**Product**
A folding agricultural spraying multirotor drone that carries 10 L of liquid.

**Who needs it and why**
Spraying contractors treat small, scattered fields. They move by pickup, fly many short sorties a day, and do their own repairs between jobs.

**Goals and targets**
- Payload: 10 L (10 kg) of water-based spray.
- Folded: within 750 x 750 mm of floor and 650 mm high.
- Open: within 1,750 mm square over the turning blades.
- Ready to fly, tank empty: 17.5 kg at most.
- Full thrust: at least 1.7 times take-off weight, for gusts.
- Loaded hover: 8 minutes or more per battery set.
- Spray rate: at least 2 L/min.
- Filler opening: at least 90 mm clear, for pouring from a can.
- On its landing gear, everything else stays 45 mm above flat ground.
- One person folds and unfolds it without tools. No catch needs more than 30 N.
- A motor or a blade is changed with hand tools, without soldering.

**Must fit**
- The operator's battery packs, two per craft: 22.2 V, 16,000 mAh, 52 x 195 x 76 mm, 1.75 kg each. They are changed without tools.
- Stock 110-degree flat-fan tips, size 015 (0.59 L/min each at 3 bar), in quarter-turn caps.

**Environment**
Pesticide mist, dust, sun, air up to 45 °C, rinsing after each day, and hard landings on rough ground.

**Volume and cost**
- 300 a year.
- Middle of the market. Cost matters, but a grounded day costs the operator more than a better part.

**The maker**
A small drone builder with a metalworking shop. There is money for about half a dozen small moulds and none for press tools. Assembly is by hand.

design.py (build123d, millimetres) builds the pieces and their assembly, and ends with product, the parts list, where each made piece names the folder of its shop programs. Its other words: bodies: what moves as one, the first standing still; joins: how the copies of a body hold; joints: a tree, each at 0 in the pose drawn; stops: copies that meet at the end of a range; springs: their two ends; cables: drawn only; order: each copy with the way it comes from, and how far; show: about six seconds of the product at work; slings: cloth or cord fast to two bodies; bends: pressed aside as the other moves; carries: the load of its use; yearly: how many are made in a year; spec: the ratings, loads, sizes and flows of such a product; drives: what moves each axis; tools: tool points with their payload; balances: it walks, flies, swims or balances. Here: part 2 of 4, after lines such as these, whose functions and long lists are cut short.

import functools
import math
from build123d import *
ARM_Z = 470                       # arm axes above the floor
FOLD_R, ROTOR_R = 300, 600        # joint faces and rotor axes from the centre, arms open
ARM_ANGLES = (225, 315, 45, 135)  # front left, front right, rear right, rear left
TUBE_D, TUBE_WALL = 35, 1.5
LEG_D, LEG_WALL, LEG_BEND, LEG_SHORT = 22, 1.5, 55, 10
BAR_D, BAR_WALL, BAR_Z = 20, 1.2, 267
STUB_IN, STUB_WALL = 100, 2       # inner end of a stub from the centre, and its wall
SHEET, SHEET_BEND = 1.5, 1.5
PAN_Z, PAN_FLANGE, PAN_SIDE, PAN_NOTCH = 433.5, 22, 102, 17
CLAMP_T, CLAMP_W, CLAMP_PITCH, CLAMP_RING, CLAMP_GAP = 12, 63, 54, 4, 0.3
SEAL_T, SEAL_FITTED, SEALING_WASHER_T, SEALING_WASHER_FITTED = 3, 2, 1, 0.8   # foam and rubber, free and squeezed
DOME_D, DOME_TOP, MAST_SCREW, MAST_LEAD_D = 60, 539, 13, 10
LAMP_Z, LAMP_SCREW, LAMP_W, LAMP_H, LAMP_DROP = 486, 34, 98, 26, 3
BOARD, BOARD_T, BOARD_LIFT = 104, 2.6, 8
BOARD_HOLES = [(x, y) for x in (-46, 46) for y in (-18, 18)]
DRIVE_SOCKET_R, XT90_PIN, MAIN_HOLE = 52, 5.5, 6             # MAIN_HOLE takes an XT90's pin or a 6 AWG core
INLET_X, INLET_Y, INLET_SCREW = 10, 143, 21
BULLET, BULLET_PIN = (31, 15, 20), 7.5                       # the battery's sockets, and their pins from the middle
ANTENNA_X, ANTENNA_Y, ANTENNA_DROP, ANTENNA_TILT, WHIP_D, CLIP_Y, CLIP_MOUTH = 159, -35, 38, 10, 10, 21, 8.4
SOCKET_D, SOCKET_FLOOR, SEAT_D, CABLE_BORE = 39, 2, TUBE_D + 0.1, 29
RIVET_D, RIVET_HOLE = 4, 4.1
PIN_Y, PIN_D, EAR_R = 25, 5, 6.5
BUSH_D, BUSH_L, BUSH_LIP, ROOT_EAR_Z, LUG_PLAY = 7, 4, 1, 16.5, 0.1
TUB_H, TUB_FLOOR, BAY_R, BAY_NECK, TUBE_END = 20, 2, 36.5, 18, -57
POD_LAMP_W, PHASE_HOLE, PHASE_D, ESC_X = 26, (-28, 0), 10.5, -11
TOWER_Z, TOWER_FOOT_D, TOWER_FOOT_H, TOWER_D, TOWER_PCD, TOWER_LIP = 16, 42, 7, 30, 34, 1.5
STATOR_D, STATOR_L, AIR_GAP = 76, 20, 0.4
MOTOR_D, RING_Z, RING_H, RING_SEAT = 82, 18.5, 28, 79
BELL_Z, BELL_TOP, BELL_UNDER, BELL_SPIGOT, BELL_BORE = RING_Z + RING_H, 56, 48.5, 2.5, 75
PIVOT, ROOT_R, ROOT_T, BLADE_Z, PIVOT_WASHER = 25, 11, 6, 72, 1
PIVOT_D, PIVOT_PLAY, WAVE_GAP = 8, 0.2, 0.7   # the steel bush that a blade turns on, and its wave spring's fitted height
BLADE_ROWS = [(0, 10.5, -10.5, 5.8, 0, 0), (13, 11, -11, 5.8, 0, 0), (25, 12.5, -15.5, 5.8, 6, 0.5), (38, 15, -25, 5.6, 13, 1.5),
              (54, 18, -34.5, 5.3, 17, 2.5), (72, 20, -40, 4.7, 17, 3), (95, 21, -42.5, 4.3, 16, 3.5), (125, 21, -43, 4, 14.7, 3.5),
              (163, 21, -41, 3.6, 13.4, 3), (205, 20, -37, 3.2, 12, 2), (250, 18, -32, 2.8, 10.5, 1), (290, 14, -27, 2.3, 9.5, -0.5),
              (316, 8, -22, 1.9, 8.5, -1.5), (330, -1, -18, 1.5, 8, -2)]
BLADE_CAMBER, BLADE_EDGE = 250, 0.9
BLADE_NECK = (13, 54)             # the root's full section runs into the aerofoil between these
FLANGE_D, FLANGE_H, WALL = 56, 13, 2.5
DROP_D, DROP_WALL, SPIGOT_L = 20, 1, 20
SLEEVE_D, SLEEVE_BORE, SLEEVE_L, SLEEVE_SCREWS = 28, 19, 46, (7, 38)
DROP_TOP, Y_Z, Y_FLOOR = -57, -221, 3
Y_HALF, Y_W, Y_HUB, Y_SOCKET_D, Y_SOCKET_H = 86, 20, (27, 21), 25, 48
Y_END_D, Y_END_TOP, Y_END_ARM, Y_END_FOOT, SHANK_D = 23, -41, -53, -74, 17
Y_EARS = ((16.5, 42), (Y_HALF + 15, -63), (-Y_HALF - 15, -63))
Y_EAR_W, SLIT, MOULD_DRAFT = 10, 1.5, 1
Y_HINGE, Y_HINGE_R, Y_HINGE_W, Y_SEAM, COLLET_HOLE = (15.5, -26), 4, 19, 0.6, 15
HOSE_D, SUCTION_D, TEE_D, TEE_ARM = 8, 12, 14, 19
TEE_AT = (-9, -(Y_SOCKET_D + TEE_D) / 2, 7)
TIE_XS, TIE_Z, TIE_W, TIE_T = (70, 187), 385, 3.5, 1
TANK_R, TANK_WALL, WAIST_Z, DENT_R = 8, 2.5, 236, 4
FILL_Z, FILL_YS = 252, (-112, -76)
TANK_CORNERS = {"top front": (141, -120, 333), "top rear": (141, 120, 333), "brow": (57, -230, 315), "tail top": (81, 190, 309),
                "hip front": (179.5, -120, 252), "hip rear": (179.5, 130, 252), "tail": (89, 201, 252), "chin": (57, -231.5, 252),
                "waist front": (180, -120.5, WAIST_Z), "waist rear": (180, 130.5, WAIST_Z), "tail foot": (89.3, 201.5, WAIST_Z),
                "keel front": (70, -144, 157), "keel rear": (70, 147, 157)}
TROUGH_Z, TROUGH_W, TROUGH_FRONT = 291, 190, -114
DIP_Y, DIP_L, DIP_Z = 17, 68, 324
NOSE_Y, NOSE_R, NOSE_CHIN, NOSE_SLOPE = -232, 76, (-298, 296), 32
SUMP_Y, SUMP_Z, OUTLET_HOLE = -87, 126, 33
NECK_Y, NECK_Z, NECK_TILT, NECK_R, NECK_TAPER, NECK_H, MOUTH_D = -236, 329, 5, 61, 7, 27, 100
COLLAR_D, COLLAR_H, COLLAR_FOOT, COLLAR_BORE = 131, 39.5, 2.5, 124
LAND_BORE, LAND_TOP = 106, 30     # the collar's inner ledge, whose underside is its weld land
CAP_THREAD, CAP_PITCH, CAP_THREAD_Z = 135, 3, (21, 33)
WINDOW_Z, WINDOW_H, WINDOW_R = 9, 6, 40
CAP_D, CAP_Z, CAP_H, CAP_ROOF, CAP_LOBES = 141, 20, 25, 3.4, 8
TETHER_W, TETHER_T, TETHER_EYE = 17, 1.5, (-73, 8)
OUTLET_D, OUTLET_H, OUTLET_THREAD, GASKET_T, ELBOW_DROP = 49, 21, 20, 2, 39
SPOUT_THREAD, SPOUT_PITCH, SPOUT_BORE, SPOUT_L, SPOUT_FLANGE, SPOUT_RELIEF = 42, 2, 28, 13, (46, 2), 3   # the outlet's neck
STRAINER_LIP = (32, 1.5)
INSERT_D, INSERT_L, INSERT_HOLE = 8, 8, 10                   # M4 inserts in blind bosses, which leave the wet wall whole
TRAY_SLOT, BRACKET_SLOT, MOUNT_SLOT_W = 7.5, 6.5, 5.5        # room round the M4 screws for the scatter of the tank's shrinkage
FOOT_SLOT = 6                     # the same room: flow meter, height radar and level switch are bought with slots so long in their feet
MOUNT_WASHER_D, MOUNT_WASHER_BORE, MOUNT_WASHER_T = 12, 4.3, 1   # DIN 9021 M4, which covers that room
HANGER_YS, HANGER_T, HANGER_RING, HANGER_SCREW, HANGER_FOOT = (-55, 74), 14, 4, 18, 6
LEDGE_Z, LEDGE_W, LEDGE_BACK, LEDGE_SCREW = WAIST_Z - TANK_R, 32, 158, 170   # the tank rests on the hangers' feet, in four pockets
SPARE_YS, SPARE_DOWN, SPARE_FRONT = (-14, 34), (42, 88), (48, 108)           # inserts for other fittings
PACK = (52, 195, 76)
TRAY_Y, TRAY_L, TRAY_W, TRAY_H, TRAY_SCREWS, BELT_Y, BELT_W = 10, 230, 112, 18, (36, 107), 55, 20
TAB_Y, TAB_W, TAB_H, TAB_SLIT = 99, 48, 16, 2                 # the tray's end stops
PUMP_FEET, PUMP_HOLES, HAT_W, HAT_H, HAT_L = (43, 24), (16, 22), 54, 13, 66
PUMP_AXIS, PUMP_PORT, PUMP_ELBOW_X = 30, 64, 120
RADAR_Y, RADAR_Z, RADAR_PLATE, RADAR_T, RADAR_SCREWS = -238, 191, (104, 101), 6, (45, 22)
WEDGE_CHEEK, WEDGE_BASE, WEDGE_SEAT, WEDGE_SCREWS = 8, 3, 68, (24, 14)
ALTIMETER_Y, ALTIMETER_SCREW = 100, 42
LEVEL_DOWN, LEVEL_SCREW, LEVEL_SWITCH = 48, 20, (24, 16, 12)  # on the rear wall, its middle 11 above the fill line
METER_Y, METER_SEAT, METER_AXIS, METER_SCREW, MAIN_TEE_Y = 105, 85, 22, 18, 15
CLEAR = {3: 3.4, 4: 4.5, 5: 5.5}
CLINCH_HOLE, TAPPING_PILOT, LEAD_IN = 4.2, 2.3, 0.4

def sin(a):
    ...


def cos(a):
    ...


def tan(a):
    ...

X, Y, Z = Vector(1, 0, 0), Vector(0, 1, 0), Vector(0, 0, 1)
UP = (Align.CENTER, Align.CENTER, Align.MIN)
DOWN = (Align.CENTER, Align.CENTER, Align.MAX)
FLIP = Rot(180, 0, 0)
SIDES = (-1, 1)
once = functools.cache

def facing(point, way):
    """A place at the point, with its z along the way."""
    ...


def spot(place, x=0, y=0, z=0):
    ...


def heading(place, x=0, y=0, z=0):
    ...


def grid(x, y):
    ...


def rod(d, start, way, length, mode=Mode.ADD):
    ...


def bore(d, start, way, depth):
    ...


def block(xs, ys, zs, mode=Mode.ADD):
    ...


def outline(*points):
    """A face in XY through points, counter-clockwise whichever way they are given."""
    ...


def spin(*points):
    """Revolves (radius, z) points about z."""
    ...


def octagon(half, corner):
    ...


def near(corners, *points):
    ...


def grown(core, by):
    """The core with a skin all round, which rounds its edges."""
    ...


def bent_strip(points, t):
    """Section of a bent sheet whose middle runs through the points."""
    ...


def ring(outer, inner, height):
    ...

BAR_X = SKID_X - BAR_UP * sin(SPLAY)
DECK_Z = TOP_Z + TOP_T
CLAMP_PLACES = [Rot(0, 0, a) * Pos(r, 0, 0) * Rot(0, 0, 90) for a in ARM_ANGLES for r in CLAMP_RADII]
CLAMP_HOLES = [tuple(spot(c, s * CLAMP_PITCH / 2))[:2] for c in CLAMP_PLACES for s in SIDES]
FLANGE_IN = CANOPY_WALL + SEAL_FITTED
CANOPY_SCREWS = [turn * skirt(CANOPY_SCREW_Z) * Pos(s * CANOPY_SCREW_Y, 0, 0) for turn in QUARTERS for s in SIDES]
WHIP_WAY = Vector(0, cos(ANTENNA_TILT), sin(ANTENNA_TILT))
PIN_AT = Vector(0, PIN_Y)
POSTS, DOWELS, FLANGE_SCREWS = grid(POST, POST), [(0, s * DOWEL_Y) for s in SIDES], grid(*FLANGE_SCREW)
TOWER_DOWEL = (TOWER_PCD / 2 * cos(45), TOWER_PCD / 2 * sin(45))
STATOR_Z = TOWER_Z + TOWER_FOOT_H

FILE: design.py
def camber(row, y):
    """Height of the aerofoil's middle line at y."""
    return row[5] + y * tan(row[4]) - y * y / (2 * BLADE_CAMBER) * min(row[4] / 6, 1)


def aerofoil(row, hand):
    x, lead, trail, thick = row[:4]
    full, points = min(max((BLADE_NECK[1] - x) / (BLADE_NECK[1] - BLADE_NECK[0]), 0), 1), []
    for a in range(90, 450, 15):
        u = (1 - cos(a)) / 2
        half = (thick - BLADE_EDGE) / 2 * 2.6 * math.sqrt(u) * (1 - u) + BLADE_EDGE / 2 * min(1, 3.5 * abs(sin(a)))
        half += full * (thick / 2 * math.sqrt(round(abs(sin(a)), 9)) - half)
        y = lead + (trail - lead) * u
        points.append(Vector(x, hand * y, camber(row, y) + math.copysign(half, sin(a))))
    return Wire(Edge.make_spline(points, periodic=True, parameters=list(range(len(points) + 1))))


@once
def blade(hand):
    with BuildPart() as p:
        with BuildSketch():
            Circle(ROOT_R)
        extrude(amount=ROOT_T / 2, both=True, taper=MOULD_DRAFT)
        add(Solid.make_loft([aerofoil(row, hand) for row in BLADE_ROWS]))
        Hole((PIVOT_D + PIVOT_PLAY) / 2)
    return p.part


@once
def make_blade_ccw():
    return blade(1)


@once
def make_blade_cw():
    return blade(-1)


# ================================================================ drop rods
@once
def flange_blank():
    inner, pin, floor = FLANGE_D / 2 - WALL, DROP_D / 2 - WALL - 0.5, WALL - FLANGE_H
    with BuildPart() as hollow:
        spin((0, 0), (inner, 0), (inner - 0.3, floor), (pin, floor), (pin - 0.3, floor - SPIGOT_L), (0, floor - SPIGOT_L))
        with Locations(*FLANGE_SCREWS):
            Cone(4.1, 3.8, FLANGE_H, align=DOWN, mode=Mode.SUBTRACT)
    with BuildPart() as p:
        Cone(FLANGE_D / 2 - 0.3, FLANGE_D / 2, FLANGE_H, align=DOWN)
        with Locations((0, 0, -FLANGE_H)):
            Cone(DROP_D / 2 - 0.2, DROP_D / 2, SPIGOT_L, align=DOWN)
        with Locations(*FLANGE_SCREWS):
            Cone(4, 4.3, FLANGE_H, align=DOWN)
        add(hollow.part, mode=Mode.SUBTRACT)
        with Locations(*FLANGE_SCREWS):
            Cone(CLEAR[3] / 2, CLEAR[3] / 2 + 0.15, FLANGE_H, align=DOWN, mode=Mode.SUBTRACT)
    return p.part


@once
def make_rod_flange():
    with BuildPart() as p:
        add(flange_blank())
        bore(TAPPING_PILOT, (0, 0, -FLANGE_H - SLEEVE_SCREWS[0]), -Y, DROP_D)
    return p.part


@once
def make_rod_sleeve():  # gives way when a nozzle strikes something
    with BuildPart() as p:
        Cylinder(SLEEVE_D / 2, SLEEVE_L, align=DOWN)
        Hole(SLEEVE_BORE / 2)
        for z in SLEEVE_SCREWS:
            bore(3, (0, 0, -z), -Y, SLEEVE_D)
    return p.part


DROP_L = DROP_TOP - Y_Z - Y_FLOOR
DROP_SCREW = TUB_H + FLANGE_H + SLEEVE_SCREWS[1] + DROP_TOP


@once
def make_drop_rod():
    with BuildPart() as p:
        Cylinder(DROP_D / 2, DROP_L, align=DOWN)
        Hole(DROP_D / 2 - DROP_WALL)
        bore(TAPPING_PILOT, (0, 0, -DROP_SCREW), -Y, DROP_D)
    return p.part


CLIP_H, Y_PLAY = 4, 0.1
Y_TOP_LINE = ((13, 0), (Y_HALF - 8, Y_END_TOP + 0.8))


def core_pin(d, mouth, way, depth, past):
    """A mould's pin that is d across at the mouth and thinner toward its tip."""
    slope = tan(0.6)
    add(Solid.make_cone(d / 2 + past * slope, d / 2 - depth * slope, depth + past, Plane(Vector(mouth) - way * past, z_dir=way)))


@once
def y_bar_rooms(past):
    """What the upper and the lower slide of the mould leave hollow; past lengthens them outward."""
    top, foot = Y_SOCKET_H + past, Y_END_FOOT - past
    with BuildPart() as upper:
        core_pin(DROP_D - 0.1, Z * Y_SOCKET_H, -Z, Y_SOCKET_H - Y_FLOOR - 0.3, past)
        block((0, Y_EARS[0][0] + 6), (-SLIT / 2, SLIT / 2), (Y_SOCKET_H - 14, top))
        core_pin(HOSE_D + 0.1, (*TEE_AT[:2], Y_SOCKET_H), -Z, CLIP_H + 1, past)
        block((TEE_AT[0] - 3, TEE_AT[0] + 3), (TEE_AT[1] - 7, TEE_AT[1]), (Y_SOCKET_H - CLIP_H - 1, top))
    (x0, z0), (x1, z1) = Y_TOP_LINE
    under = WALL * math.hypot(x1 - x0, z1 - z0) / (x1 - x0)
    with BuildPart() as lower:
        core_pin(DROP_D + 1, Z * -Y_HUB[1], Z, Y_HUB[1], -foot - Y_HUB[1])
        for s in SIDES:
            for a, b in ((Y_HINGE[0] + Y_HINGE_R + 1, 44), (46.5, Y_HALF - 12)):
                roof = Plane((s * x0, 0, z0 - under), z_dir=(s * (z0 - z1), 0, x1 - x0))
                cell = Solid.extrude_taper(Pos(s * (a + b) / 2, 0, foot) * Face.make_rect(b - a + 0.8, Y_W - 2 * WALL + 0.8), Z * -foot, 0.6)
                add(cell.split(roof, Keep.BOTTOM))
            core_pin(SHANK_D - 0.1, (s * Y_HALF, 0, Y_END_FOOT), Z, Y_END_TOP - Y_FLOOR - Y_END_FOOT - 0.3, past)
            rod(COLLET_HOLE, (s * Y_HALF, 0, foot), Z, Y_END_TOP + 1 - foot)
            block(sorted((s * Y_HALF, s * (Y_EARS[1][0] + 6))), (-SLIT / 2, SLIT / 2), (foot, Y_EARS[1][1] + 6))
    return upper.part, lower.part


@once
def y_bar_body():
    half = [*Y_TOP_LINE, (Y_HALF - 6, Y_END_TOP - 2), (Y_HALF - 6, Y_END_ARM), (Y_HALF - 16, Y_END_ARM), (Y_HUB[0], 0.5 - Y_HUB[1])]
    with BuildPart() as p:
        with BuildSketch(Plane.XY.offset(Y_SOCKET_H)):  # clip for the hose
            add(outline((TEE_AT[0] - 7, 0), (TEE_AT[0] - 6.5, TEE_AT[1] - 4), (TEE_AT[0] + 6.5, TEE_AT[1] - 4), (TEE_AT[0] + 7, 0)))
        extrude(amount=-CLIP_H)
        split(bisect_by=Plane(Z * (Y_SOCKET_H - CLIP_H + 0.1), z_dir=(0, sin(MOULD_DRAFT), cos(MOULD_DRAFT))), keep=Keep.TOP)
        with BuildSketch(Plane.XZ):  # hub and arms in one moulding
            add(outline(*half, *[(-x, z) for x, z in half[::-1]]))
        extrude(amount=Y_W / 2, both=True, taper=MOULD_DRAFT)
        with Locations(Z * -Y_HUB[1]):
            Cylinder(Y_SOCKET_D / 2, Y_SOCKET_H + Y_HUB[1], rotation=(0, 0, 90), align=UP)
        for s in SIDES:
            rod(Y_END_D, (s * Y_HALF, 0, Y_END_FOOT), Z, Y_END_TOP - Y_END_FOOT - 0.5)
            add(Solid.make_cone(Y_END_D / 2, HOSE_D / 2, 1, Plane((s * Y_HALF, 0, Y_END_TOP - 0.5))))
        with BuildSketch(Plane.XZ):
            for x, z in Y_EARS:
                with Locations((x - math.copysign(3, x), z)):
                    RectangleRounded(14, 8, 2.5)
        extrude(amount=Y_EAR_W / 2, both=True, taper=MOULD_DRAFT)
        for x, z in Y_EARS:
            bore(CLEAR[3], (x, -Y_EAR_W, z), Y, 2 * Y_EAR_W)
        with BuildSketch(Plane.XZ):  # the arms' hinge ears with their screws, and the seams above them
            for s in SIDES:
                with Locations((s * Y_HINGE[0], Y_HINGE[1])):
                    Circle(Y_HINGE_R)
                add(outline(*[(s * x, z) for x, z in ((Y_HINGE[0], Y_HINGE[1] - Y_HINGE_R + 1), (Y_HUB[0] + 10, Y_HINGE[1] - Y_HINGE_R + 1),
                                                      (Y_HUB[0], 2 - Y_HUB[1]), (Y_HINGE[0], 2 - Y_HUB[1]))]))
        extrude(amount=Y_HINGE_W / 2, both=True, taper=MOULD_DRAFT)
        for s in SIDES:
            bore(TAPPING_PILOT, (s * Y_HINGE[0], -Y_W, Y_HINGE[1]), Y, 2 * Y_W)
            with BuildSketch(Plane.XZ.offset(-Y_W / 2)):  # cored out from behind
                with Locations((s * Y_HINGE[0], -Y_HUB[1] / 2 - 2)):
                    RectangleRounded(5.5, Y_HUB[1] - 7, 1.5)
            extrude(amount=Y_W - WALL, taper=MOULD_DRAFT, mode=Mode.SUBTRACT)
        with Locations(*[(x, y, -Y_HUB[1] / 2) for x, y in grid(Y_HUB[0], Y_W / 2)]):
            Box(Y_SEAM, Y_SEAM, Y_HUB[1] - 2, mode=Mode.SUBTRACT)
    return p.part


@once
def make_y_bar():
    with BuildPart() as p:
        add(y_bar_body())
        add(list(y_bar_rooms(5)), mode=Mode.SUBTRACT)
        bore(DROP_D + Y_PLAY, Z * Y_FLOOR, Z, Y_SOCKET_H)
        for s in SIDES:
            bore(SHANK_D + Y_PLAY, (s * Y_HALF, 0, Y_END_TOP - Y_FLOOR), -Z, Y_HALF)
    return p.part


# ================================================================ tank
NECK = Pos(0, NECK_Y, NECK_Z) * Rot(NECK_TILT, 0, 0)
NOSE_UNDER = Plane((0, *NOSE_CHIN), z_dir=(0, sin(NOSE_SLOPE), cos(NOSE_SLOPE)))


def facet(upper, lower, level, down):
    """A place on a sloping facet, so far down from its upper corner: z points out, y down the slope."""
    a, b = (Vector(TANK_CORNERS[k]) - level * level.dot(Vector(TANK_CORNERS[k])) for k in (upper, lower))
    slope = (b - a).normalized()
    out = level.cross(slope)
    return Plane(a + slope * down + out * TANK_R, x_dir=level, z_dir=out).location


def flank(side, y, down):
    return Pos(0, y, 0) * Rot(0, 0, 90 - 90 * side) * facet("waist front", "keel front", -Y, down)


PUMP_SEAT = facet("tail foot", "keel rear", X, 62)
WEDGE = facet("chin", "keel front", -X, WEDGE_SEAT)
KEEL = Pos(0, ALTIMETER_Y, TANK_CORNERS["keel rear"][2] - TANK_R) * FLIP
METER = flank(-1, METER_Y, METER_SEAT)
LEVEL = facet("tail top", "tail", X, LEVEL_DOWN)
TANK_SEATS = {"hanger": [Pos(s * LEDGE_SCREW, y, LEDGE_Z) * FLIP for s in SIDES for y in HANGER_YS],
              "spare": [*[flank(-1, y, down) for y in SPARE_YS for down in SPARE_DOWN],
                        *[facet("chin", "keel front", -X, SPARE_FRONT[1]) * Pos(s * SPARE_FRONT[0], 0, 0) for s in SIDES]],
              "tray": [Pos(x, TRAY_Y + y, TROUGH_Z) for x, y in grid(*TRAY_SCREWS)],
              "pump": [PUMP_SEAT * Pos(x, y, 0) for x, y in grid(*PUMP_FEET)],
              "wedge": [WEDGE * Pos(x, y, 0) for x, y in grid(*WEDGE_SCREWS)],
              "altimeter": [KEEL * Pos(s * ALTIMETER_SCREW, 0, 0) for s in SIDES],
              "level": [LEVEL * Pos(s * LEVEL_SCREW, 0, 0) for s in SIDES],
              "meter": [METER * Pos(0, s * METER_SCREW, 0) for s in SIDES]}
INSERT_SEATS = [seat for seats in TANK_SEATS.values() for seat in seats]


def neck_r(z):
    return NECK_R - z * tan(NECK_TAPER)


def dent(place, width, length, depth, lean=0):
    """The core of a recess in the skin: so deep at the place, from where it runs along the place's -y, leaning out."""
    core = Solid.make_box(width - 2 * DENT_R, length - 2 * DENT_R, 25, Plane((DENT_R - width / 2, DENT_R - length, DENT_R)))
    return place * Pos(0, 0, -depth) * Rot(-lean, 0, 0) * core


def tank_dents():
    hip, tail, top = (Vector(TANK_CORNERS[k]) for k in ("hip rear", "tail", "tail top"))
    out = (tail - hip).cross(top - hip).normalized()
    for s in SIDES:
        side = Rot(0, 0, 90 - 90 * s)
        for y in HANGER_YS:  # a pocket for the hanger's foot, and a scallop above its clamp
            yield dent(Pos(0, y, 0) * side * Plane((LEDGE_BACK, 0, LEDGE_Z), x_dir=Y, z_dir=X).location, LEDGE_W, 40, 0)
            yield dent(Pos(0, y, 0) * side * facet("top front", "hip front", -Y, 72), LEDGE_W, 60, 9, 14)
        yield dent(Pos(0, DIP_Y, 0) * side * facet("top front", "hip front", -Y, 52), DIP_L - 10, 70, 3)
        place = (hip + tail) / 2 + (top - tail) * 0.2 + out * TANK_R
        level = out.cross(Z)
        yield dent(Plane((s * place.X, place.Y, place.Z), x_dir=(level.X, s * level.Y, 0), z_dir=(s * out.X, out.Y, out.Z)).location, 26, 90, 4)
    for s in SIDES:  # the straps pass under the tray
        yield dent(Pos(0, TRAY_Y + s * BELT_Y + BELT_W / 2 + 5, TROUGH_Z), TRAY_W + 16, BELT_W + 10, 2)


@once
def tank_form(inside):
    """The tank's skin, or the face so far inside it: hull, nose, sump and neck, each with rounded edges."""
    with BuildPart() as trough:  # for the battery, open to the rear
        with BuildSketch(Plane.XY.offset(TROUGH_Z - TANK_R)):
            with Locations((0, TROUGH_FRONT - TANK_R)):
                Rectangle(TROUGH_W + 2 * TANK_R, 400, align=(Align.CENTER, Align.MIN))
        extrude(amount=90, taper=-5)
        chamfer(trough.edges(), 12)
    with BuildPart() as hull:
        ConvexPolyhedron([(s * x, y, z) for x, y, z in TANK_CORNERS.values() for s in SIDES])
        add(trough.part, mode=Mode.SUBTRACT)
        with BuildSketch(Plane.XY.offset(DIP_Z - TANK_R)):
            with Locations((0, DIP_Y)):
                Rectangle(500, DIP_L + 2 * TANK_R)
        extrude(amount=30, taper=-25, mode=Mode.SUBTRACT)
    with BuildPart() as nose:
        with Locations((0, NOSE_Y, WAIST_Z - 26)):
            Cone(NOSE_R - TANK_R + 1, NOSE_R - TANK_R - 3, 130, align=UP)
        split(bisect_by=Plane(NECK).offset(-TANK_R), keep=Keep.BOTTOM)
        split(bisect_by=NOSE_UNDER, keep=Keep.TOP)
    with BuildPart() as sump:
        with Locations((0, SUMP_Y, SUMP_Z + TANK_R)):
            Cone(26, 52, 29, align=UP)
    with BuildPart() as neck:
        with Locations(NECK * Pos(0, 0, -15)):
            Cone(*(neck_r(z) - TANK_R / cos(NECK_TAPER) for z in (-15, NECK_H - TANK_R)), NECK_H - TANK_R + 15, align=UP)
    with BuildPart() as p:
        for core in (hull, nose, sump, neck):
            add(grown(core.part, TANK_R - inside))
        add([grown(core, DENT_R + inside) for core in tank_dents()], mode=Mode.SUBTRACT)
    return p.part


@once
def insert_room(grow):
    """An insert's blind hole, or the boss that the melt builds round it."""
    with BuildPart() as p:
        with Locations(Z):
            Cylinder(INSERT_D / 2 + grow, INSERT_HOLE + grow + 1, align=DOWN)
        if grow:
            fillet(p.edges().sort_by(Axis.Z)[0], grow)
    return p.part


def fill_lines():
    x = TANK_CORNERS["hip front"][0] + TANK_R + 1
    return [Solid.make_cylinder(1.5, FILL_YS[1] - FILL_YS[0], Plane((s * x, FILL_YS[0], FILL_Z), z_dir=Y)) for s in SIDES]


@once
def make_tank():
    with BuildPart() as p:
        add(tank_form(0))
        add(tank_form(TANK_WALL) - [seat * insert_room(TANK_WALL) for seat in INSERT_SEATS], mode=Mode.SUBTRACT)
        with Locations(NECK * Pos(0, 0, -TANK_WALL - 1)):  # the melt rounds the neck's root
            Cone(NECK_R + 0.2, NECK_R - TANK_WALL - 1.3, TANK_WALL + 1.5, align=UP, mode=Mode.SUBTRACT)
        bore(MOUTH_D, spot(NECK, z=NECK_H + 1), heading(NECK, z=-1), 6)
        bore(OUTLET_HOLE, (0, SUMP_Y, SUMP_Z - 1), Z, 5)
        add([seat * insert_room(0) for seat in INSERT_SEATS] + fill_lines(), mode=Mode.SUBTRACT)
    return p.part


WINDOW_AT = COLLAR_D / 2 + WINDOW_R - 7
COLLAR_LIP = CAP_THREAD - 4.5


@once
def make_neck_collar():
    """Spun down until its 45 degree land has sunk 0.5 into the neck's shoulder; the foot stays clear, so that it seals on a small neck too."""
    r, (low, high), shoulder = COLLAR_D / 2, CAP_THREAD_Z, NECK_H - TANK_R
    apex = shoulder + neck_r(shoulder) - TANK_R / cos(NECK_TAPER) + TANK_R / cos(45)  # of the land's cone
    root = (apex - NECK_R) / (1 - tan(NECK_TAPER))
    with BuildPart() as p:
        spin((neck_r(COLLAR_FOOT), COLLAR_FOOT), (r, COLLAR_FOOT), (r, low - 2), (CAP_THREAD / 2, low), (CAP_THREAD / 2, high - 2), (COLLAR_LIP / 2, high),
             (COLLAR_LIP / 2, COLLAR_H), (COLLAR_BORE / 2, COLLAR_H), (COLLAR_BORE / 2, LAND_TOP + 3), (LAND_BORE / 2, LAND_TOP),
             (LAND_BORE / 2, apex - LAND_BORE / 2), (neck_r(root), root))
        for s in SIDES:
            bore(2 * WINDOW_R, (s * WINDOW_AT, 0, WINDOW_Z), Z, WINDOW_H)
        bore(TAPPING_PILOT, (0, -r, TETHER_EYE[1]), Y, 7)
    return p.part


CAP_CORE, CAP_BORED, CAP_BOSS, VENT_THREAD = CAP_THREAD - 1.1 * CAP_PITCH, 19, (16, 6.5), 10
CAP_RELIEF = (CAP_THREAD + 0.2, 4)
SWIVEL_D, SWIVEL_PLAY = 12, 0.5   # the breather's shoulder, on which the tether turns


@once
def cap_blank():
    """The cap as moulded, from its rim at z = 0."""
    r, roof = CAP_D / 2, CAP_H - CAP_ROOF
    with BuildPart() as p:
        spin((CAP_CORE / 2, 0), (r, 0), (r - 0.5, CAP_H - 3), (r - 3, CAP_H), (r - 14, CAP_H), (r - 15, CAP_H - 1), (18, CAP_H - 1), (17, CAP_H), (4, CAP_H),
             (4, CAP_H - CAP_BOSS[1]), (CAP_BOSS[0] / 2 - 0.2, CAP_H - CAP_BOSS[1]), (CAP_BOSS[0] / 2, roof), (CAP_CORE / 2 - 0.4, roof))
        for k in range(CAP_LOBES):  # finger scallops
            add(Rot(0, 0, 360 * k / CAP_LOBES) * Solid.make_cone(40, 42, 10, Plane((r + 39.5, 0, CAP_H - 9))), mode=Mode.SUBTRACT)
    return p.part


@once
def make_tank_cap():
    with BuildPart() as p:
        add(cap_blank())
        add(ring(CAP_CORE, 2 * CAP_BOSS[0], CAP_BORED), mode=Mode.SUBTRACT)
        bore(CAP_THREAD, (0, 0, 0), Z, CAP_BORED - CAP_RELIEF[1])
        add(Pos(0, 0, CAP_BORED - CAP_RELIEF[1]) * ring(CAP_RELIEF[0], 2 * CAP_BOSS[0], CAP_RELIEF[1]), mode=Mode.SUBTRACT)  # the thread's relief
        bore(VENT_THREAD, (0, 0, 0), Z, CAP_H)
    return p.part


@once
def make_cap_gasket():
    return ring(CAP_CORE, COLLAR_BORE - 6, SEAL_T)  # closed-cell sponge; it wedges in the cap's draft


@once
def make_cap_tether():
    (y, z), lie = TETHER_EYE, CAP_Z + CAP_H + (TETHER_T + SWIVEL_PLAY) / 2
    with BuildPart() as p:
        with BuildSketch(Plane.YZ):
            with BuildLine() as middle:
                FilletPolyline((y - 1, z + 2), (y - 30, lie + 10), (y + 13, lie + 34), (-34, lie), (12, lie), radius=24)
            trace(middle.line, TETHER_T)
            with Locations(TETHER_EYE):
                Circle(3.5)
                Circle(1.7, mode=Mode.SUBTRACT)
        extrude(amount=TETHER_W / 2, both=True)
        bore(SWIVEL_D + SWIVEL_PLAY, (0, 0, lie - 2), Z, 4)
    return p.part


LUG_W, LUG_SEAT = TETHER_W + 8, -COLLAR_D / 2 - 1.5


@once
def make_tether_lug():
    y, z = TETHER_EYE
    with BuildPart() as p:
        with BuildSketch(Plane.YZ):
            with Locations((y + 5, z)):
                SlotCenterToCenter(10, 12)
        extrude(amount=LUG_W / 2, both=True)
        block((-TETHER_W / 2 - 0.3, TETHER_W / 2 + 0.3), (y - 10, LUG_SEAT), (0, 2 * z), Mode.SUBTRACT)
        bore(COLLAR_D, (0, 0, 0), Z, 2 * z)
        bore(CLEAR[3], (-LUG_W, y, z), X, 2 * LUG_W)
        bore(3.2, (0, y, z), Y, 12)
    return p.part


SPOUT_ROOT, OUTLET_TOP = SPOUT_THREAD - 1.4 * SPOUT_PITCH, SPOUT_FLANGE[1] + 0.5
OUTLET_WELL = SPOUT_L - OUTLET_TOP + 0.88 * GASKET_T   # the cap's floor, with the gasket squeezed


@once
def make_outlet_neck():
    """Spin welded into the sump; the strainer's lip lies in its end."""
    (flange, thick), (lip, seat), r, root = SPOUT_FLANGE, STRAINER_LIP, SPOUT_THREAD / 2, SPOUT_ROOT / 2
    with BuildPart() as p:
        spin((SPOUT_BORE / 2, TANK_WALL), (OUTLET_HOLE / 2, TANK_WALL), (OUTLET_HOLE / 2, 0), (flange / 2, 0), (flange / 2, -thick), (root, -thick),
             (root, -thick - SPOUT_RELIEF), (r, -thick - SPOUT_RELIEF), (r, 1 - SPOUT_L), (r - 1, -SPOUT_L), (lip / 2 + 0.1, -SPOUT_L),
             (lip / 2 + 0.1, seat - SPOUT_L), (SPOUT_BORE / 2, seat - SPOUT_L))
    return p.part


@once
def make_outlet_cap():
    """Unscrews from below, and the strainer comes out after it."""
    with BuildPart() as p:
        Cylinder(OUTLET_D / 2, OUTLET_H, align=DOWN)
        chamfer(p.edges().sort_by(Axis.Z)[0], 2)
        Hole(OUTLET_THREAD / 2)  # M20 x 1.5 for the elbow
        Hole(SPOUT_THREAD / 2, OUTLET_WELL)
        bore(SPOUT_THREAD + 0.2, Z * -OUTLET_WELL, Z, SPOUT_RELIEF)
    return p.part


@once
def make_outlet_gasket():
    return ring(SPOUT_THREAD - 2.4, STRAINER_LIP[0] - 3, GASKET_T)


HANGER_EAR, HANGER_BOSS, HANGER_LID = HANGER_SCREW + 4, 7, 5
HANGER_PAD = Vector(LEDGE_SCREW - BAR_X, 0, LEDGE_Z - BAR_Z)

def hanger_clamp(way, thick):
    with BuildSketch() as half:
        Circle(BAR_D / 2 + HANGER_RING)
        Rectangle(2 * thick, 2 * HANGER_EAR)
        Circle(BAR_D / 2, mode=Mode.SUBTRACT)
        split(bisect_by=Plane.YZ.offset(way * CLAMP_GAP), keep=Keep.TOP if way > 0 else Keep.BOTTOM)
        fillet(near(half.vertices(), *[(way * thick, s * math.sqrt((BAR_D / 2 + HANGER_RING) ** 2 - thick ** 2)) for s in SIDES]), 3.2)
    return half.sketch


@once
def make_tank_hanger():
    toe, top = HANGER_PAD.X - 6, HANGER_PAD.Z
    with BuildPart() as p:
        with BuildSketch(Plane.XZ) as side:
            add(hanger_clamp(-1, HANGER_BOSS))
            add(outline((-CLAMP_GAP, -HANGER_EAR), (-HANGER_BOSS, -HANGER_EAR), (-HANGER_BOSS, top), (toe, top), (toe, top - HANGER_FOOT),
                        (-CLAMP_GAP, top - HANGER_FOOT)))
            fillet(near(side.vertices(), (-HANGER_BOSS, top)), 8)
            fillet(near(side.vertices(), (-CLAMP_GAP, top - HANGER_FOOT)), 12)
        extrude(amount=HANGER_T / 2, both=True)
        for s in SIDES:
            bore(3, (0, 0, s * HANGER_SCREW), -X, HANGER_BOSS + 1)
        bore(CLEAR[4], HANGER_PAD, -Z, HANGER_FOOT)
    return p.part


@once
def make_hanger_cap():
    with BuildPart() as p:
        extrude(Plane.XZ * hanger_clamp(1, HANGER_LID), HANGER_T / 2, both=True)
        for s in SIDES:
            bore(CLEAR[3], (0, 0, s * HANGER_SCREW), X, BAR_D)
    return p.part


@once
def make_battery_tray():
    side = TRAY_W / 2 - SHEET / 2
    with BuildPart() as p:
        extrude(Plane.XZ * bent_strip([(-side, TRAY_H), (-side, SHEET / 2), (side, SHEET / 2), (side, TRAY_H)], SHEET), TRAY_L / 2, both=True)
        extrude(tray_holes(), SHEET, dir=Z, mode=Mode.SUBTRACT)
        for s in SIDES:  # a tab at each end stops the packs
            block((-TAB_W / 2, TAB_W / 2), sorted((s * (TAB_Y - SHEET_BEND), s * TRAY_L)), (0, SHEET), Mode.SUBTRACT)
            tab = [(s * (TAB_Y - 4), SHEET / 2), (s * (TAB_Y + SHEET / 2), SHEET / 2), (s * (TAB_Y + SHEET / 2), TAB_H)]
            extrude(Plane.YZ * bent_strip(tab, SHEET), TAB_W / 2, both=True)
    return p.part


def tray_holes():
    with BuildSketch() as holes:
        with Locations(*grid(*TRAY_SCREWS)):
            SlotOverall(TRAY_SLOT, MOUNT_SLOT_W, rotation=90)
        with Locations((0, -BELT_Y), (0, BELT_Y)):
            RectangleRounded(64, 36, 5)
        RectangleRounded(64, 50, 5)
        with Locations(*grid((TAB_W + TAB_SLIT) / 2, TRAY_L / 2)):
            SlotOverall(2 * (TRAY_L / 2 - TAB_Y + 4), TAB_SLIT, rotation=90)
    return holes.sketch


@once
def make_battery_pad():
    with BuildPart() as p:
        with BuildSketch():
            RectangleRounded(2 * PACK[0] - 2, PACK[1] - 5, 4)
            RectangleRounded(64, 150, 5, mode=Mode.SUBTRACT)
        extrude(amount=GASKET_T)
    return p.part


HAT_HALF = PUMP_FEET[0] + 8


@once
def make_pump_bracket():
    low, high, side = SHEET / 2, HAT_H - SHEET / 2, HAT_W / 2 - SHEET / 2
    with BuildPart() as p:
        extrude(Plane.XZ * bent_strip([(-HAT_HALF, low), (-side, low), (-side, high), (side, high), (side, low), (HAT_HALF, low)], SHEET), HAT_L / 2, both=True)
        with BuildSketch():
            with Locations(*grid(*PUMP_FEET)):
                SlotOverall(BRACKET_SLOT, MOUNT_SLOT_W)
        extrude(amount=SHEET, mode=Mode.SUBTRACT)
        with Locations(*grid(*PUMP_HOLES)):
            Hole(CLEAR[4] / 2, HAT_H + 1)
    return p.part


@once
def make_radar_wedge():
    def side(y, z):
        q = spot(WEDGE, 0, y, z)
        return q.Y, q.Z
    span, wide, reach = WEDGE_SCREWS[1] + 14, RADAR_SCREWS[0] + WEDGE_CHEEK / 2, RADAR_SCREWS[1] + 8
    with BuildPart() as p:
        with BuildSketch(Plane.YZ):
            add(outline(side(-span, 0), side(span, 0), (RADAR_Y, RADAR_Z - reach), (RADAR_Y, RADAR_Z + reach)))
        extrude(amount=wide, both=True)
        add(WEDGE * Solid.make_box(2 * (wide - 3), 200, 100, Plane((3 - wide, -100, WEDGE_BASE))), mode=Mode.SUBTRACT)
        for s in SIDES:
            block(sorted((s * wide, s * (wide - WEDGE_CHEEK))), (RADAR_Y, RADAR_Y + 8), (RADAR_Z - reach + 1, RADAR_Z + reach))
        for x, z in grid(*RADAR_SCREWS):
            bore(4, (x, RADAR_Y, RADAR_Z + z), Y, 6.5)
        with BuildSketch(Plane(WEDGE)):
            with Locations(*grid(*WEDGE_SCREWS)):
                SlotOverall(BRACKET_SLOT, MOUNT_SLOT_W)
        extrude(amount=WEDGE_BASE, mode=Mode.SUBTRACT)
    return p.part


# ================================================================ bought parts, modelled to their outside sizes
def socket_head(af, top, depth):
    extrude(Pos(0, 0, top) * Face(Wire.make_polygon([(af / 2 / cos(30) * cos(a), af / 2 / cos(30) * sin(a)) for a in range(0, 360, 60)])),
            depth, dir=-Z, mode=Mode.SUBTRACT)


@once
def make_screw(standard, d, length):
    r = d / 2
    with BuildPart() as p:
        if standard == "ISO4762":
            head = {3: 2.75, 4: 3.5, 5: 4.25}[d]
            spin((0, -length), (r, -length), (r, 0), (head, 0), (head, 0.9 * d), (0.9 * head, d), (0, d))
            socket_head({3: 2.5, 4: 3, 5: 4}[d], d, 0.55 * d)
        elif standard == "ISO7380":
            head = 0.95 * d
            spin((0, -length), (r, -length), (r, 0), (head, 0), (head, 0.08 * d), (0.78 * head, 0.35 * d), (0.45 * head, 0.55 * d), (0, 0.55 * d))
            socket_head({3: 2, 4: 2.5, 5: 3}[d], 0.55 * d, 0.35 * d)
        else:
            spin((0, -length), (0.3, -length), (r, 0.8 * d - length), (r, 0), (2.75, 0), (2.75, 1.4), (1.8, 2.4), (0, 2.4))
            for size in ((3, 0.6), (0.6, 3)):
                block(*[(-v / 2, v / 2) for v in size], (1.1, 2.4), Mode.SUBTRACT)
    return p.part


@once
def make_nut(d, af, high, collar=0):
    with BuildPart() as p:
        with BuildSketch():
            RegularPolygon(af / 2, 6, major_radius=False)
        extrude(amount=high)
        if collar:
            Cylinder(af / 2 - 0.15, high + collar, align=UP)
        Hole(d / 2)
    return p.part


@once
def make_sleeve(*points):
    with BuildPart() as p:
        spin(*points)
    return p.part


@once
def make_washer(outer, inner, thick):
    return ring(outer, inner, thick)


@once
def make_blind_rivet(wall):
    """As set through a knuckle's socket and a tube of this wall."""
    r, bulb = RIVET_D / 2, RIVET_D / 2 + 0.7
    grip = SOCKET_D / 2 - math.sqrt((TUBE_D / 2 - wall) ** 2 - bulb ** 2)
    return make_sleeve((1, 1.2), (3.4, 1), (4, 0.4), (4, 0), (r, 0), (r, -grip), (bulb, -grip), (bulb, -grip - 1.5), (r, -grip - 2.5), (1, -grip - 2.5))


@once
def make_box(length, width, height, corner):
    with BuildPart() as p:
        with BuildSketch():
            RectangleRounded(length, width, corner)
        extrude(amount=height)
        chamfer(p.edges().group_by(Axis.Z)[-1], min(corner, height) / 4)
    return p.part


END_TURNS, LAMP_L, ANTENNA_STUD, PUMP_TAIL, ALTIMETER = 2.5, 13, 6, 45, (68, 56, 11)


@once
def make_stator():  # 24 teeth
    r, inner = STATOR_D / 2, TOWER_D / 2
    with BuildPart() as p:
        spin((inner, 0), (24, 0), (24, -END_TURNS), (r - 2, -END_TURNS), (r - 2, 0), (r, 0), (r, STATOR_L), (r - 2, STATOR_L), (r - 2, STATOR_L + END_TURNS),
             (24, STATOR_L + END_TURNS), (24, STATOR_L), (inner, STATOR_L))
        with PolarLocations(r - 5, 24):
            Box(16, 1.6, 3 * STATOR_L, mode=Mode.SUBTRACT)
        bore(3.05, (*TOWER_DOWEL, 0), Z, 4)
    return p.part


@once
def make_magnet_ring():  # 28 magnets
    with BuildPart() as p:
        with Locations(Z * STATOR_Z):
            add(ring(MOTOR_D, STATOR_D + 2 * AIR_GAP, STATOR_L))
        with PolarLocations(RING_SEAT / 2 - 1, 28):
            Box(2, 1.5, 2 * BELL_Z, mode=Mode.SUBTRACT)
        with Locations(Z * RING_Z):
            add(ring(MOTOR_D, RING_SEAT, RING_H))
    return p.part


@once
def make_pod_lamp():
    with BuildPart() as p:
        Box(LAMP_L, POD_LAMP_W - 0.1, TUB_H - TUB_FLOOR - 0.1, align=(Align.MAX, Align.CENTER, Align.MIN))
        fillet(p.edges().group_by(Axis.X)[-1], 2)
    return p.part


XT90, XT30, PHASE_PLUG, SIGNAL_PLUG = (21, 10, 16), (10, 5, 9), (20, 8), (9, 5)
PLUG_NOSE, PLUG_GRIP, SIGNAL_GRIP, INLET_DROP, INLET_PIN_H = 6, 8, 4, 8, 8


def plug_mouth(length, width, mouth):
    """The keyed hollow that takes a plug's nose."""
    with BuildSketch(mode=Mode.PRIVATE) as hollow:
        Rectangle(length - 2, width - 2)
        chamfer(hollow.vertices().group_by(Axis.X)[0], width / 5)
    extrude(mouth * hollow.sketch, PLUG_NOSE, dir=heading(mouth, z=-1), mode=Mode.SUBTRACT)


@once
def make_socket(length, width, height):
    with BuildPart() as p:
        Box(length, width, height, align=UP)
        plug_mouth(length, width, Pos(0, 0, height))
    return p.part


@once
def make_plug(length, width, grip):
    with BuildPart() as p:
        Box(length - 1.96, width - 1.96, PLUG_NOSE, align=DOWN)
        chamfer(p.edges().filter_by(Axis.Z).group_by(Axis.X)[0], width / 5)  # keyed
        Box(length, width, grip, align=UP)
    return p.part


INLET_TOP = BULLET[2] - INLET_DROP - SHEET


@once
def make_battery_inlet():
    """The pin on the key's side, toward -x, is minus."""
    with BuildPart() as p:
        with Locations(Pos(0, 0, INLET_TOP) * FLIP):
            add(make_socket(*BULLET))
        with BuildSketch():
            SlotCenterToCenter(2 * INLET_SCREW, 10)
            with GridLocations(2 * INLET_SCREW, 0, 2, 1):
                Circle(1.5, mode=Mode.SUBTRACT)
        extrude(amount=5)
        for s in SIDES:
            rod(MAIN_HOLE, (s * BULLET_PIN, 0, INLET_TOP), Z, INLET_PIN_H)
    return p.part


CONTROLLER, MODULE, RECEIVER, ESC = (44, 64, 14), (56, 34, 14), (34, 48, 12), (84, 35, 19)


def side_port(size, way, along):
    """A socket in the middle of a unit's height, on the side that faces the way."""
    across = Z.cross(way)
    return Plane(way * abs(way.dot(Vector(size))) / 2 + across * along + Z * size[2] / 2, x_dir=across, z_dir=way).location


CONTROLLER_PORTS = {**{f"motor {i + 1}": side_port(CONTROLLER, X * math.copysign(1, cos(a)), math.copysign(23, tan(a))) for i, a in enumerate(ARM_ANGLES)},
                    "power": side_port(CONTROLLER, -Y, 0), "receiver": side_port(CONTROLLER, X, 0), "gnss": side_port(CONTROLLER, Y, 0),
                    "pump": side_port(CONTROLLER, -X, -11), "meter": side_port(CONTROLLER, -X, 0), "radar": side_port(CONTROLLER, -X, 11)}
RECEIVER_PORTS = {"controller": side_port(RECEIVER, -X, 0), "camera": Pos(-8, -14, RECEIVER[2])}
PHASE_PORT = Plane((ESC[0] / 2 - 10, 0, ESC[2] + PHASE_PLUG[1] / 2 + 0.5), x_dir=Y, z_dir=-X).location


def unit_with_ports(size, corner, ports):
    with BuildPart() as p:
        add(make_box(*size, corner))
        for mouth in ports.values():
            plug_mouth(*SIGNAL_PLUG, mouth)
    return p.part


@once
def make_flight_controller():
    return unit_with_ports(CONTROLLER, 4, CONTROLLER_PORTS)


@once
def make_receiver():
    return unit_with_ports(RECEIVER, 3, RECEIVER_PORTS)


@once
def make_speed_controller():
    with BuildPart() as p:
        add(make_box(*ESC, 3))
        with Locations(PHASE_PORT):
            Box(PHASE_PLUG[0], PHASE_PLUG[1] + 1.2, 10, align=DOWN)
        plug_mouth(*PHASE_PLUG, PHASE_PORT)
    return p.part


DOME_H = DOME_TOP - DECK_Z
GNSS_SOCKET = 6  # depth of the lead's socket in the mast's foot


@once
def make_gnss_antenna():
    r = DOME_D / 2
    with BuildPart() as p:
        spin((0, GNSS_SOCKET), (3, GNSS_SOCKET), (3, 2), (6.5, 2), (6.5, 0), (18, 0), (18, 5), (6, 7), (6, DOME_H - 17), (r, DOME_H - 15),
             (r, DOME_H - 6), (r - 4, DOME_H - 3), (r - 14, DOME_H - 0.6), (0, DOME_H))
        with PolarLocations(MAST_SCREW, 2):
            Hole(1.5, 8)
    return p.part


@once
def make_nose_lamp():
    with BuildPart() as p:
        with BuildSketch():
            with Locations((0, -LAMP_DROP)):
                RectangleRounded(LAMP_W, LAMP_H, 10)
        extrude(amount=13)
        fillet(p.edges().group_by(Axis.Z)[-1], 4)
        extrude(outline((-37, 8), (37, 8), (28, 17), (-28, 17)), 9, dir=Z)
        for x, d in ((-LAMP_SCREW + 4, 16), (0, 10), (LAMP_SCREW - 4, 16)):
            bore(d, (x, -LAMP_DROP, 13), -Z, 1.5)
        for s in SIDES:
            bore(3, (s * LAMP_SCREW, 0, 0), Z, 8)
    return p.part


@once
def make_radio_antenna():
    knee = Z * -ANTENNA_DROP
    with BuildPart() as p:
        spin((0, ANTENNA_STUD), (3, ANTENNA_STUD), (3, 0), (7, 0), (7, -14), (6, -15), (6, 4 - ANTENNA_DROP), (0, 4 - ANTENNA_DROP))
        rod(15, knee - X * 6.5, X, 13)
        rod(13, knee, WHIP_WAY, 34)
        rod(WHIP_D, knee, WHIP_WAY, 130)
    return p.part


COLLET_SINK, PORT_DEPTH = 4, 12


def open_port(d, mouth, length):
    """Seat for the collet, stop for the hose and passage of a push-in port."""
    for size, depth in ((d + 2, COLLET_SINK), (d, PORT_DEPTH), (d - 2, length)):
        bore(size, mouth.position, heading(mouth, z=-1), depth)


@once
def make_collet(d):
    return make_sleeve((d / 2, -COLLET_SINK), (d / 2 + 1, -COLLET_SINK), (d / 2 + 1, 0), (d / 2 + 3, 0), (d / 2 + 3, 2), (d / 2, 2))


TEE_MOUTHS = [facing(way * TEE_ARM, way) for way in (-X, X, Z)]
ELBOW_ARM = 23
ELBOW_MOUTHS = [facing(way * ELBOW_ARM, way) for way in (-X, Y)]
OUTLET_MOUTH = facing((ELBOW_ARM, 0, -ELBOW_DROP), X)
METER_ARM = 28
METER_MOUTHS = [facing((s * METER_ARM, 0, METER_AXIS), X * s) for s in SIDES]


@once
def make_tee():
    with BuildPart() as p:
        rod(TEE_D, X * -TEE_ARM, X, 2 * TEE_ARM)
        rod(TEE_D - 0.4, (0, 0, 0), Z, TEE_ARM)
        for mouth in TEE_MOUTHS:
            open_port(HOSE_D, mouth, TEE_ARM + 1 - (mouth is TEE_MOUTHS[2]))
    return p.part


@once
def make_pump_elbow():
    with BuildPart() as p:
        Box(21, 21, 21)
        fillet(p.edges(), 5)
        for mouth in ELBOW_MOUTHS:
            rod(SUCTION_D + 7, heading(mouth, z=4), heading(mouth, z=1), ELBOW_ARM - 4)
        bore(12, Z * -6, Z, 12)
        for mouth in ELBOW_MOUTHS:
            open_port(SUCTION_D, mouth, ELBOW_ARM)
    return p.part


ELBOW_STUD = 8


@once
def make_outlet_elbow():
    with BuildPart() as p:
        spin((0, ELBOW_STUD), (OUTLET_THREAD / 2, ELBOW_STUD), (OUTLET_THREAD / 2, 0), (12, 0), (12, -6), (10, -8), (10, -ELBOW_DROP - 7),
             (7, -ELBOW_DROP - 10), (0, -ELBOW_DROP - 10))
        rod(SUCTION_D + 7, Z * -ELBOW_DROP, X, ELBOW_ARM)
        bore(12, Z * ELBOW_STUD, -Z, ELBOW_STUD + ELBOW_DROP + 6)
        open_port(SUCTION_D, OUTLET_MOUTH, ELBOW_ARM)
    return p.part


@once
def make_strainer():
    with BuildPart() as p:
        (lip, seat), r = STRAINER_LIP, SPOUT_BORE / 2 - 0.3
        spin((r - 2, 0), (lip / 2, 0), (lip / 2, seat), (r, seat), (r - 1, 36), (0, 36), (0, 34), (r - 3, 34))
        with Locations(Z * 23), PolarLocations(r - 2, 8):
            Box(8, 5, 18, mode=Mode.SUBTRACT)
    return p.part


PUMP_BARB, PUMP_INLET_D, PUMP_OUTLET_D = (26, 38), 10.5, 6.5


@once
def make_pump():
    axis = Z * PUMP_AXIS
    with BuildPart() as p:
        with BuildSketch():
            RectangleRounded(2 * PUMP_HOLES[0] + 10, 2 * PUMP_HOLES[1] + 10, 4)
        extrude(amount=9)
        rod(48, axis - Y * PUMP_TAIL, Y, 65)
        rod(51, axis - Y * 41, Y, 8)
        for start, length, size in ((16, 32, 50), (48, 4, 46), (52, 24, 2 * PUMP_BARB[0])):
            with BuildSketch(Plane.XZ.offset(-start)):
                with Locations((0, PUMP_AXIS)):
                    RectangleRounded(size, size, 9)
            extrude(amount=-length)
        for x, z in grid(19, 19):
            rod(6, (x, 76, PUMP_AXIS + z), Y, 2)
        rod(PUMP_INLET_D, axis + Y * PUMP_PORT, X, PUMP_BARB[1])
        rod(PUMP_OUTLET_D, axis + Y * PUMP_PORT, -X, PUMP_BARB[1])
        bore(5, axis + Y * PUMP_PORT - X * PUMP_BARB[1], X, 2 * PUMP_BARB[1])
        for x, y in grid(*PUMP_HOLES):
            bore(4, (x, y, 0), Z, 8)
    return p.part


FOOT_T = 3


@once
def make_flow_meter():
    with BuildPart() as p:
        with BuildSketch():
            SlotCenterToCenter(2 * METER_SCREW, 12, rotation=90)
            with GridLocations(0, 2 * METER_SCREW, 1, 2):
                SlotOverall(FOOT_SLOT, CLEAR[4], rotation=90, mode=Mode.SUBTRACT)
        extrude(amount=FOOT_T)
        rod(10, (0, 0, 0), Z, METER_AXIS)
        rod(24, Z * (METER_AXIS - 10), Z, 20)
        rod(TEE_D + 2, (-METER_ARM, 0, METER_AXIS), X, 2 * METER_ARM)
        for mouth in METER_MOUTHS:
            open_port(HOSE_D, mouth, METER_ARM + 1)
    return p.part


RADAR_BODY, RADAR_H, RADOME = (76, 80), 19, (66, 70, 1.5)


@once
def make_obstacle_radar():
    w, h = RADAR_PLATE
    with BuildPart() as p:
        with BuildSketch():
            Polygon(*[(x + math.copysign((w - h) / 2, x), y) for x, y in octagon(h / 2, h / 2 - 11)], align=None)
            with Locations((0, h / 2), (0, -h / 2)):
                RectangleRounded(50, 18, 6, mode=Mode.SUBTRACT)
            with Locations(*grid(*RADAR_SCREWS)):
                SlotOverall(18, CLEAR[3], rotation=90, mode=Mode.SUBTRACT)
            with Locations(*grid(w / 2 - 15, h / 2 - 6)):
                Circle(2, mode=Mode.SUBTRACT)
        extrude(amount=RADAR_T)
        add(make_box(*RADAR_BODY, RADAR_H, 6))
        with BuildSketch(Plane.XY.offset(RADAR_H)):
            RectangleRounded(RADOME[0] + 0.2, RADOME[1] + 0.2, 4)
        extrude(amount=-RADOME[2], mode=Mode.SUBTRACT)
    return p.part


@once
def make_height_radar():
    with BuildPart() as p:
        with BuildSketch():
            SlotCenterToCenter(2 * ALTIMETER_SCREW, 14)
            with GridLocations(2 * ALTIMETER_SCREW, 0, 2, 1):
                SlotOverall(FOOT_SLOT, CLEAR[4], mode=Mode.SUBTRACT)
        extrude(amount=FOOT_T)
        add(make_box(*ALTIMETER, 6))
    return p.part


@once
def make_level_switch():
    with BuildPart() as p:
        with BuildSketch():
            SlotCenterToCenter(2 * LEVEL_SCREW, 14)
            with GridLocations(2 * LEVEL_SCREW, 0, 2, 1):
                SlotOverall(FOOT_SLOT, CLEAR[4], mode=Mode.SUBTRACT)
        extrude(amount=FOOT_T)
        add(make_box(*LEVEL_SWITCH, 3))
    return p.part


NOZZLE_L, VALVE_Z, SHANK_L = 47, -24, Y_END_TOP - Y_FLOOR - Y_END_FOOT
NOZZLE_MOUTH = Pos(0, 0, SHANK_L)


@once
def make_nozzle_body():
    with BuildPart() as p:
        spin((0, SHANK_L), (SHANK_D / 2, SHANK_L), (SHANK_D / 2, 0), (13.5, 0), (13.5, -3), (9.5, -4), (9.5, -36), (11, -37), (11, -44), (12.5, -45),
             (12.5, -NOZZLE_L), (9, -NOZZLE_L), (9, -NOZZLE_L - 12), (0, -NOZZLE_L - 12))
        valve = Plane((0, 0, VALVE_Z), x_dir=Y, z_dir=X)  # the drip stop with its ribbed cap
        revolve(valve * (Plane.XZ * outline((0, -6), (8, -6), (14, 4), (14, 13), (17.5, 13), (17.5, 17), (15, 17), (14.5, 32), (10, 33), (9.5, 43), (0, 44))),
                Axis(valve.origin, X))
        with Locations(valve.offset(24)), PolarLocations(15, 6):
            Box(4, 3, 15)
        with Locations(Z * -9), PolarLocations(10, 4):
            Box(3, 1.5, 12)
        open_port(HOSE_D, NOZZLE_MOUTH, PORT_DEPTH + 2)
        bore(4, Z * SHANK_L, -Z, 2 * NOZZLE_L)
    return p.part


@once
def make_nozzle_cap():
    with BuildPart() as p:
        spin((9, 0), (14.5, 0), (15.5, -1), (15.5, -15), (12, -16), (12, -27), (11, -28), (7, -28), (7, -33), (5, -35), (1, -35), (1, -12), (9, -12))
        for s in SIDES:
            block(sorted((s * 11, s * 18)), (-2.5, 2.5), (-26, -1))
        block((-8, 8), (-0.6, 0.6), (-35, -33), Mode.SUBTRACT)
    return p.part


@once
def make_cable_tie(big, small, apart):
    """Drawn tight round two circles; the smaller lies along +x."""
    slope = math.degrees(math.acos((big - small) / 2 / apart))
    with BuildPart() as p:
        for more, mode in ((TIE_T, Mode.ADD), (0, Mode.SUBTRACT)):
            a, b = big / 2 + more, small / 2 + more
            with BuildSketch():
                Circle(a)
                with Locations((apart, 0)):
                    Circle(b)
                add(outline(*[(c + r * cos(slope), s * r * sin(slope)) for c, r, s in ((0, a, 1), (apart, b, 1), (apart, b, -1), (0, a, -1))]))
            extrude(amount=TIE_W / 2, both=True, mode=mode)
        block((-2.5, 2.5), (big / 2 + 0.3, big / 2 + 4), (-2.5, 2.5))
    return p.part


PACK_Z = SHEET + GASKET_T - 0.5


@once
def make_battery_strap():
    half = [(TRAY_W / 2, 0), (TRAY_W / 2, TRAY_H), (PACK[0], PACK_Z + PACK[2])]
    with BuildPart() as p:
        with BuildSketch(Plane.XZ):
            inside = outline(*half, *[(-x, z) for x, z in half[::-1]])
            offset(inside, 1.2)
            add(inside, mode=Mode.SUBTRACT)
        extrude(amount=BELT_W / 2, both=True)
    return p.part


LOOM_HOLE, BRAID_D, SHAFT_WASHER = 24, 22, 1.2
UNDER_ARM, BEHIND_LEG = TUB_H + HOSE_D / 2, LEG_D / 2 + HOSE_D / 2 + 0.5   # where the hose is tied
LOOM_D, LOOM_TIE_ZS = 11, (360, 310)
BESIDE_LEG = (LEG_D + LOOM_D) / 2


def make_hinge_bush():
    return make_sleeve((PIN_D / 2, -BUSH_L), (BUSH_D / 2 + 0.02, -BUSH_L), (BUSH_D / 2 + 0.02, 0), (5.5, 0), (5.5, BUSH_LIP), (PIN_D / 2, BUSH_LIP))


def make_clinch_nut():
    return make_sleeve((1.5, -0.9), (CLINCH_HOLE / 2, -0.9), (CLINCH_HOLE / 2, 0), (3.15, 0), (3.15, 1.5), (1.5, 1.5))


def make_grommet(hole, grip, lip):
    r = hole / 2
    return make_sleeve((r - lip, -lip), (r + 0.7, -lip), (r + 0.7, 0), (r, 0), (r, grip), (r + lip, grip), (r + lip, grip + lip), (r - lip, grip + lip))


def make_stub_grommet():
    r = TUBE_D / 2 - STUB_WALL + 0.2
    return make_sleeve((LOOM_HOLE / 2, 0), (r - 2, 0), (r - 2, -5), (r, -5), (r, 0), (TUBE_D / 2, 0), (TUBE_D / 2, 2), (LOOM_HOLE / 2, 2))


def make_tank_insert():
    return make_sleeve((2, -INSERT_L), (INSERT_D / 2, -INSERT_L), (INSERT_D / 2, 0), (2, 0))


@once
def make_ear_clamp(d):
    with BuildPart() as p:
        add(ring(d + 1, d - 0.2, 6))
        block((d / 2 + 0.2, d / 2 + 3), (-2.5, 2.5), (0, 6))
    return p.part


@once
def make_loom_sleeve(fold):
    """Braid round the wires, from a cuff at the stub's inner end to one in the arm's knuckle."""
    r, wall, inner = BRAID_D / 2, 0.8, FOLD_R - STUB_IN - 6
    arm, root = CABLE_BORE / 2 - 0.05, TUBE_D / 2 - STUB_WALL - 0.05
    with BuildPart() as p:
        with BuildSketch(Plane.YZ):
            Circle(r)
            Circle(r - wall, mode=Mode.SUBTRACT)
        revolve(axis=Axis(PIN_AT, Z), revolution_arc=fold)
        for end, skin in ((Rot(0, 0, 180), [(0, r), (inner - 18, r), (inner - 10, root), (inner, root)]),
                          (Pos(PIN_AT) * Rot(0, 0, fold) * Pos(-PIN_AT), [(0, r), (6, arm), (12, arm)])):
            revolve(end * outline(*skin, *[(x, y - wall) for x, y in skin[::-1]]), Axis(end.position, heading(end, 1)))
    return p.part


def make_breather():
    z = TETHER_T + SWIVEL_PLAY
    return make_sleeve((1.5, -7), (VENT_THREAD / 2, -7), (VENT_THREAD / 2, 0), (SWIVEL_D / 2, 0), (SWIVEL_D / 2, z), (14, z), (14, z + 3), (13, z + 4), (1.5, z + 4))


SCREWS = {"Stop screw": ("ISO7380", 3, 4),
          **{f"Button screw M{d}x{n}": ("ISO7380", d, n) for d, n in ((3, 5), (3, 6), (3, 8), (4, 8), (4, 10), (4, 14), (5, 10))},
          **{f"Cap screw M{d}x{n}": ("ISO4762", d, n) for d, n in ((3, 8), (3, 10), (3, 12), (3, 16), (3, 20), (3, 25), (3, 30), (4, 16), (5, 20))},
          **{f"Tapping screw 2.9x{n}": ("TAPPING", 2.9, n) for n in (6.5, 9.5)}}

# ================================================================ places, bodies and joins, in the order of assembly
# Every screw that goes into metal and has no locknut is set with medium threadlocker.
PLACES, BODIES, JOINS, ORDER = {}, {"frame": []}, [], []


def fit(steps, piece, *places, body="frame", way=None, travel=45, join=None, **words):
    """Adds copies of a piece. Each comes in along its own z, unless a way is given."""
    names = []
    for place in places:
        PLACES.setdefault(piece, []).append(place)
        names.append(f"{piece}-{len(PLACES[piece])}")
        BODIES.setdefault(body, []).append(names[-1])
        if join:
            JOINS.append([names[-1], *join])
        move = words or {"from": [round(v, 6) for v in (heading(place, z=1) if way is None else way)], "travel": travel}
        if len(names) > 1 and not words and steps[-1].get("from") == move["from"] and piece in SCREWS:
            steps[-1]["put"].append(names[-1])
        else:
            steps.append({"put": [names[-1]], **(move if steps else {})})
    return names[0] if len(names) == 1 else names


def fit_unit(steps, *parts, **words):
    """The parts of one bought unit, each (piece, place, body), that go in together."""
    names = [fit(steps, piece, place, body=body, **words) for piece, place, body in parts]
    steps[-len(parts):] = [{**steps[-len(parts)], "put": names}]
    return names


def fit_group(steps, name, group, *path):
    steps += [{"group": name, "steps": group}, {"put": ["@" + name], "path": [list(move) for move in path]}]


def at(x=0, y=0, z=0):
    return Pos(x, y, z)


def fit_push_in(steps, piece, place, mouths, body="frame", **words):
    """A push-in fitting, sold with a release collet in each mouth."""
    return fit_unit(steps, (piece, place, body), *[(f"{piece} collet", place * mouth, body) for mouth in mouths], **words)[0]


def fit_mount_screws(steps, seats, thick):
    """A screw on a wide washer in each of these inserts of the tank, through a piece so thick."""
    for seat in seats:
        fit(steps, "Mount washer", seat * at(z=thick))
        fit(steps, "Button screw M4x10", seat * at(z=thick + MOUNT_WASHER_T))


# ---------------------------------------------------------------- floor pan with the electrics
PAN = fit(ORDER, "Floor pan", at(z=PAN_Z))
# The clinch nuts and standoffs lock in the sheet by their undercuts, which are drawn plain
fit(ORDER, "Clinch nut", *[s * at(z=-FLANGE_IN - SHEET) * FLIP for s in CANOPY_SCREWS], travel=10, join=(PAN, "press"))
fit(ORDER, "Standoff", *[at(x, y, PAN_Z) for x, y in BOARD_HOLES], way=-Z, join=(PAN, "press"))
fit(ORDER, "Root saddle", *[at(z=ARM_Z) * c for c in CLAMP_PLACES])
fit(ORDER, "Button screw M4x10", *[at(x, y, PAN_Z) * FLIP for x, y in CLAMP_HOLES])
BOARD_TOP = PAN_Z + BOARD_LIFT + BOARD_T
DRIVE_SOCKETS = [Rot(0, 0, a) * at(DRIVE_SOCKET_R, 0, BOARD_TOP) * Rot(0, 0, 90) for a in ARM_ANGLES]
board = []
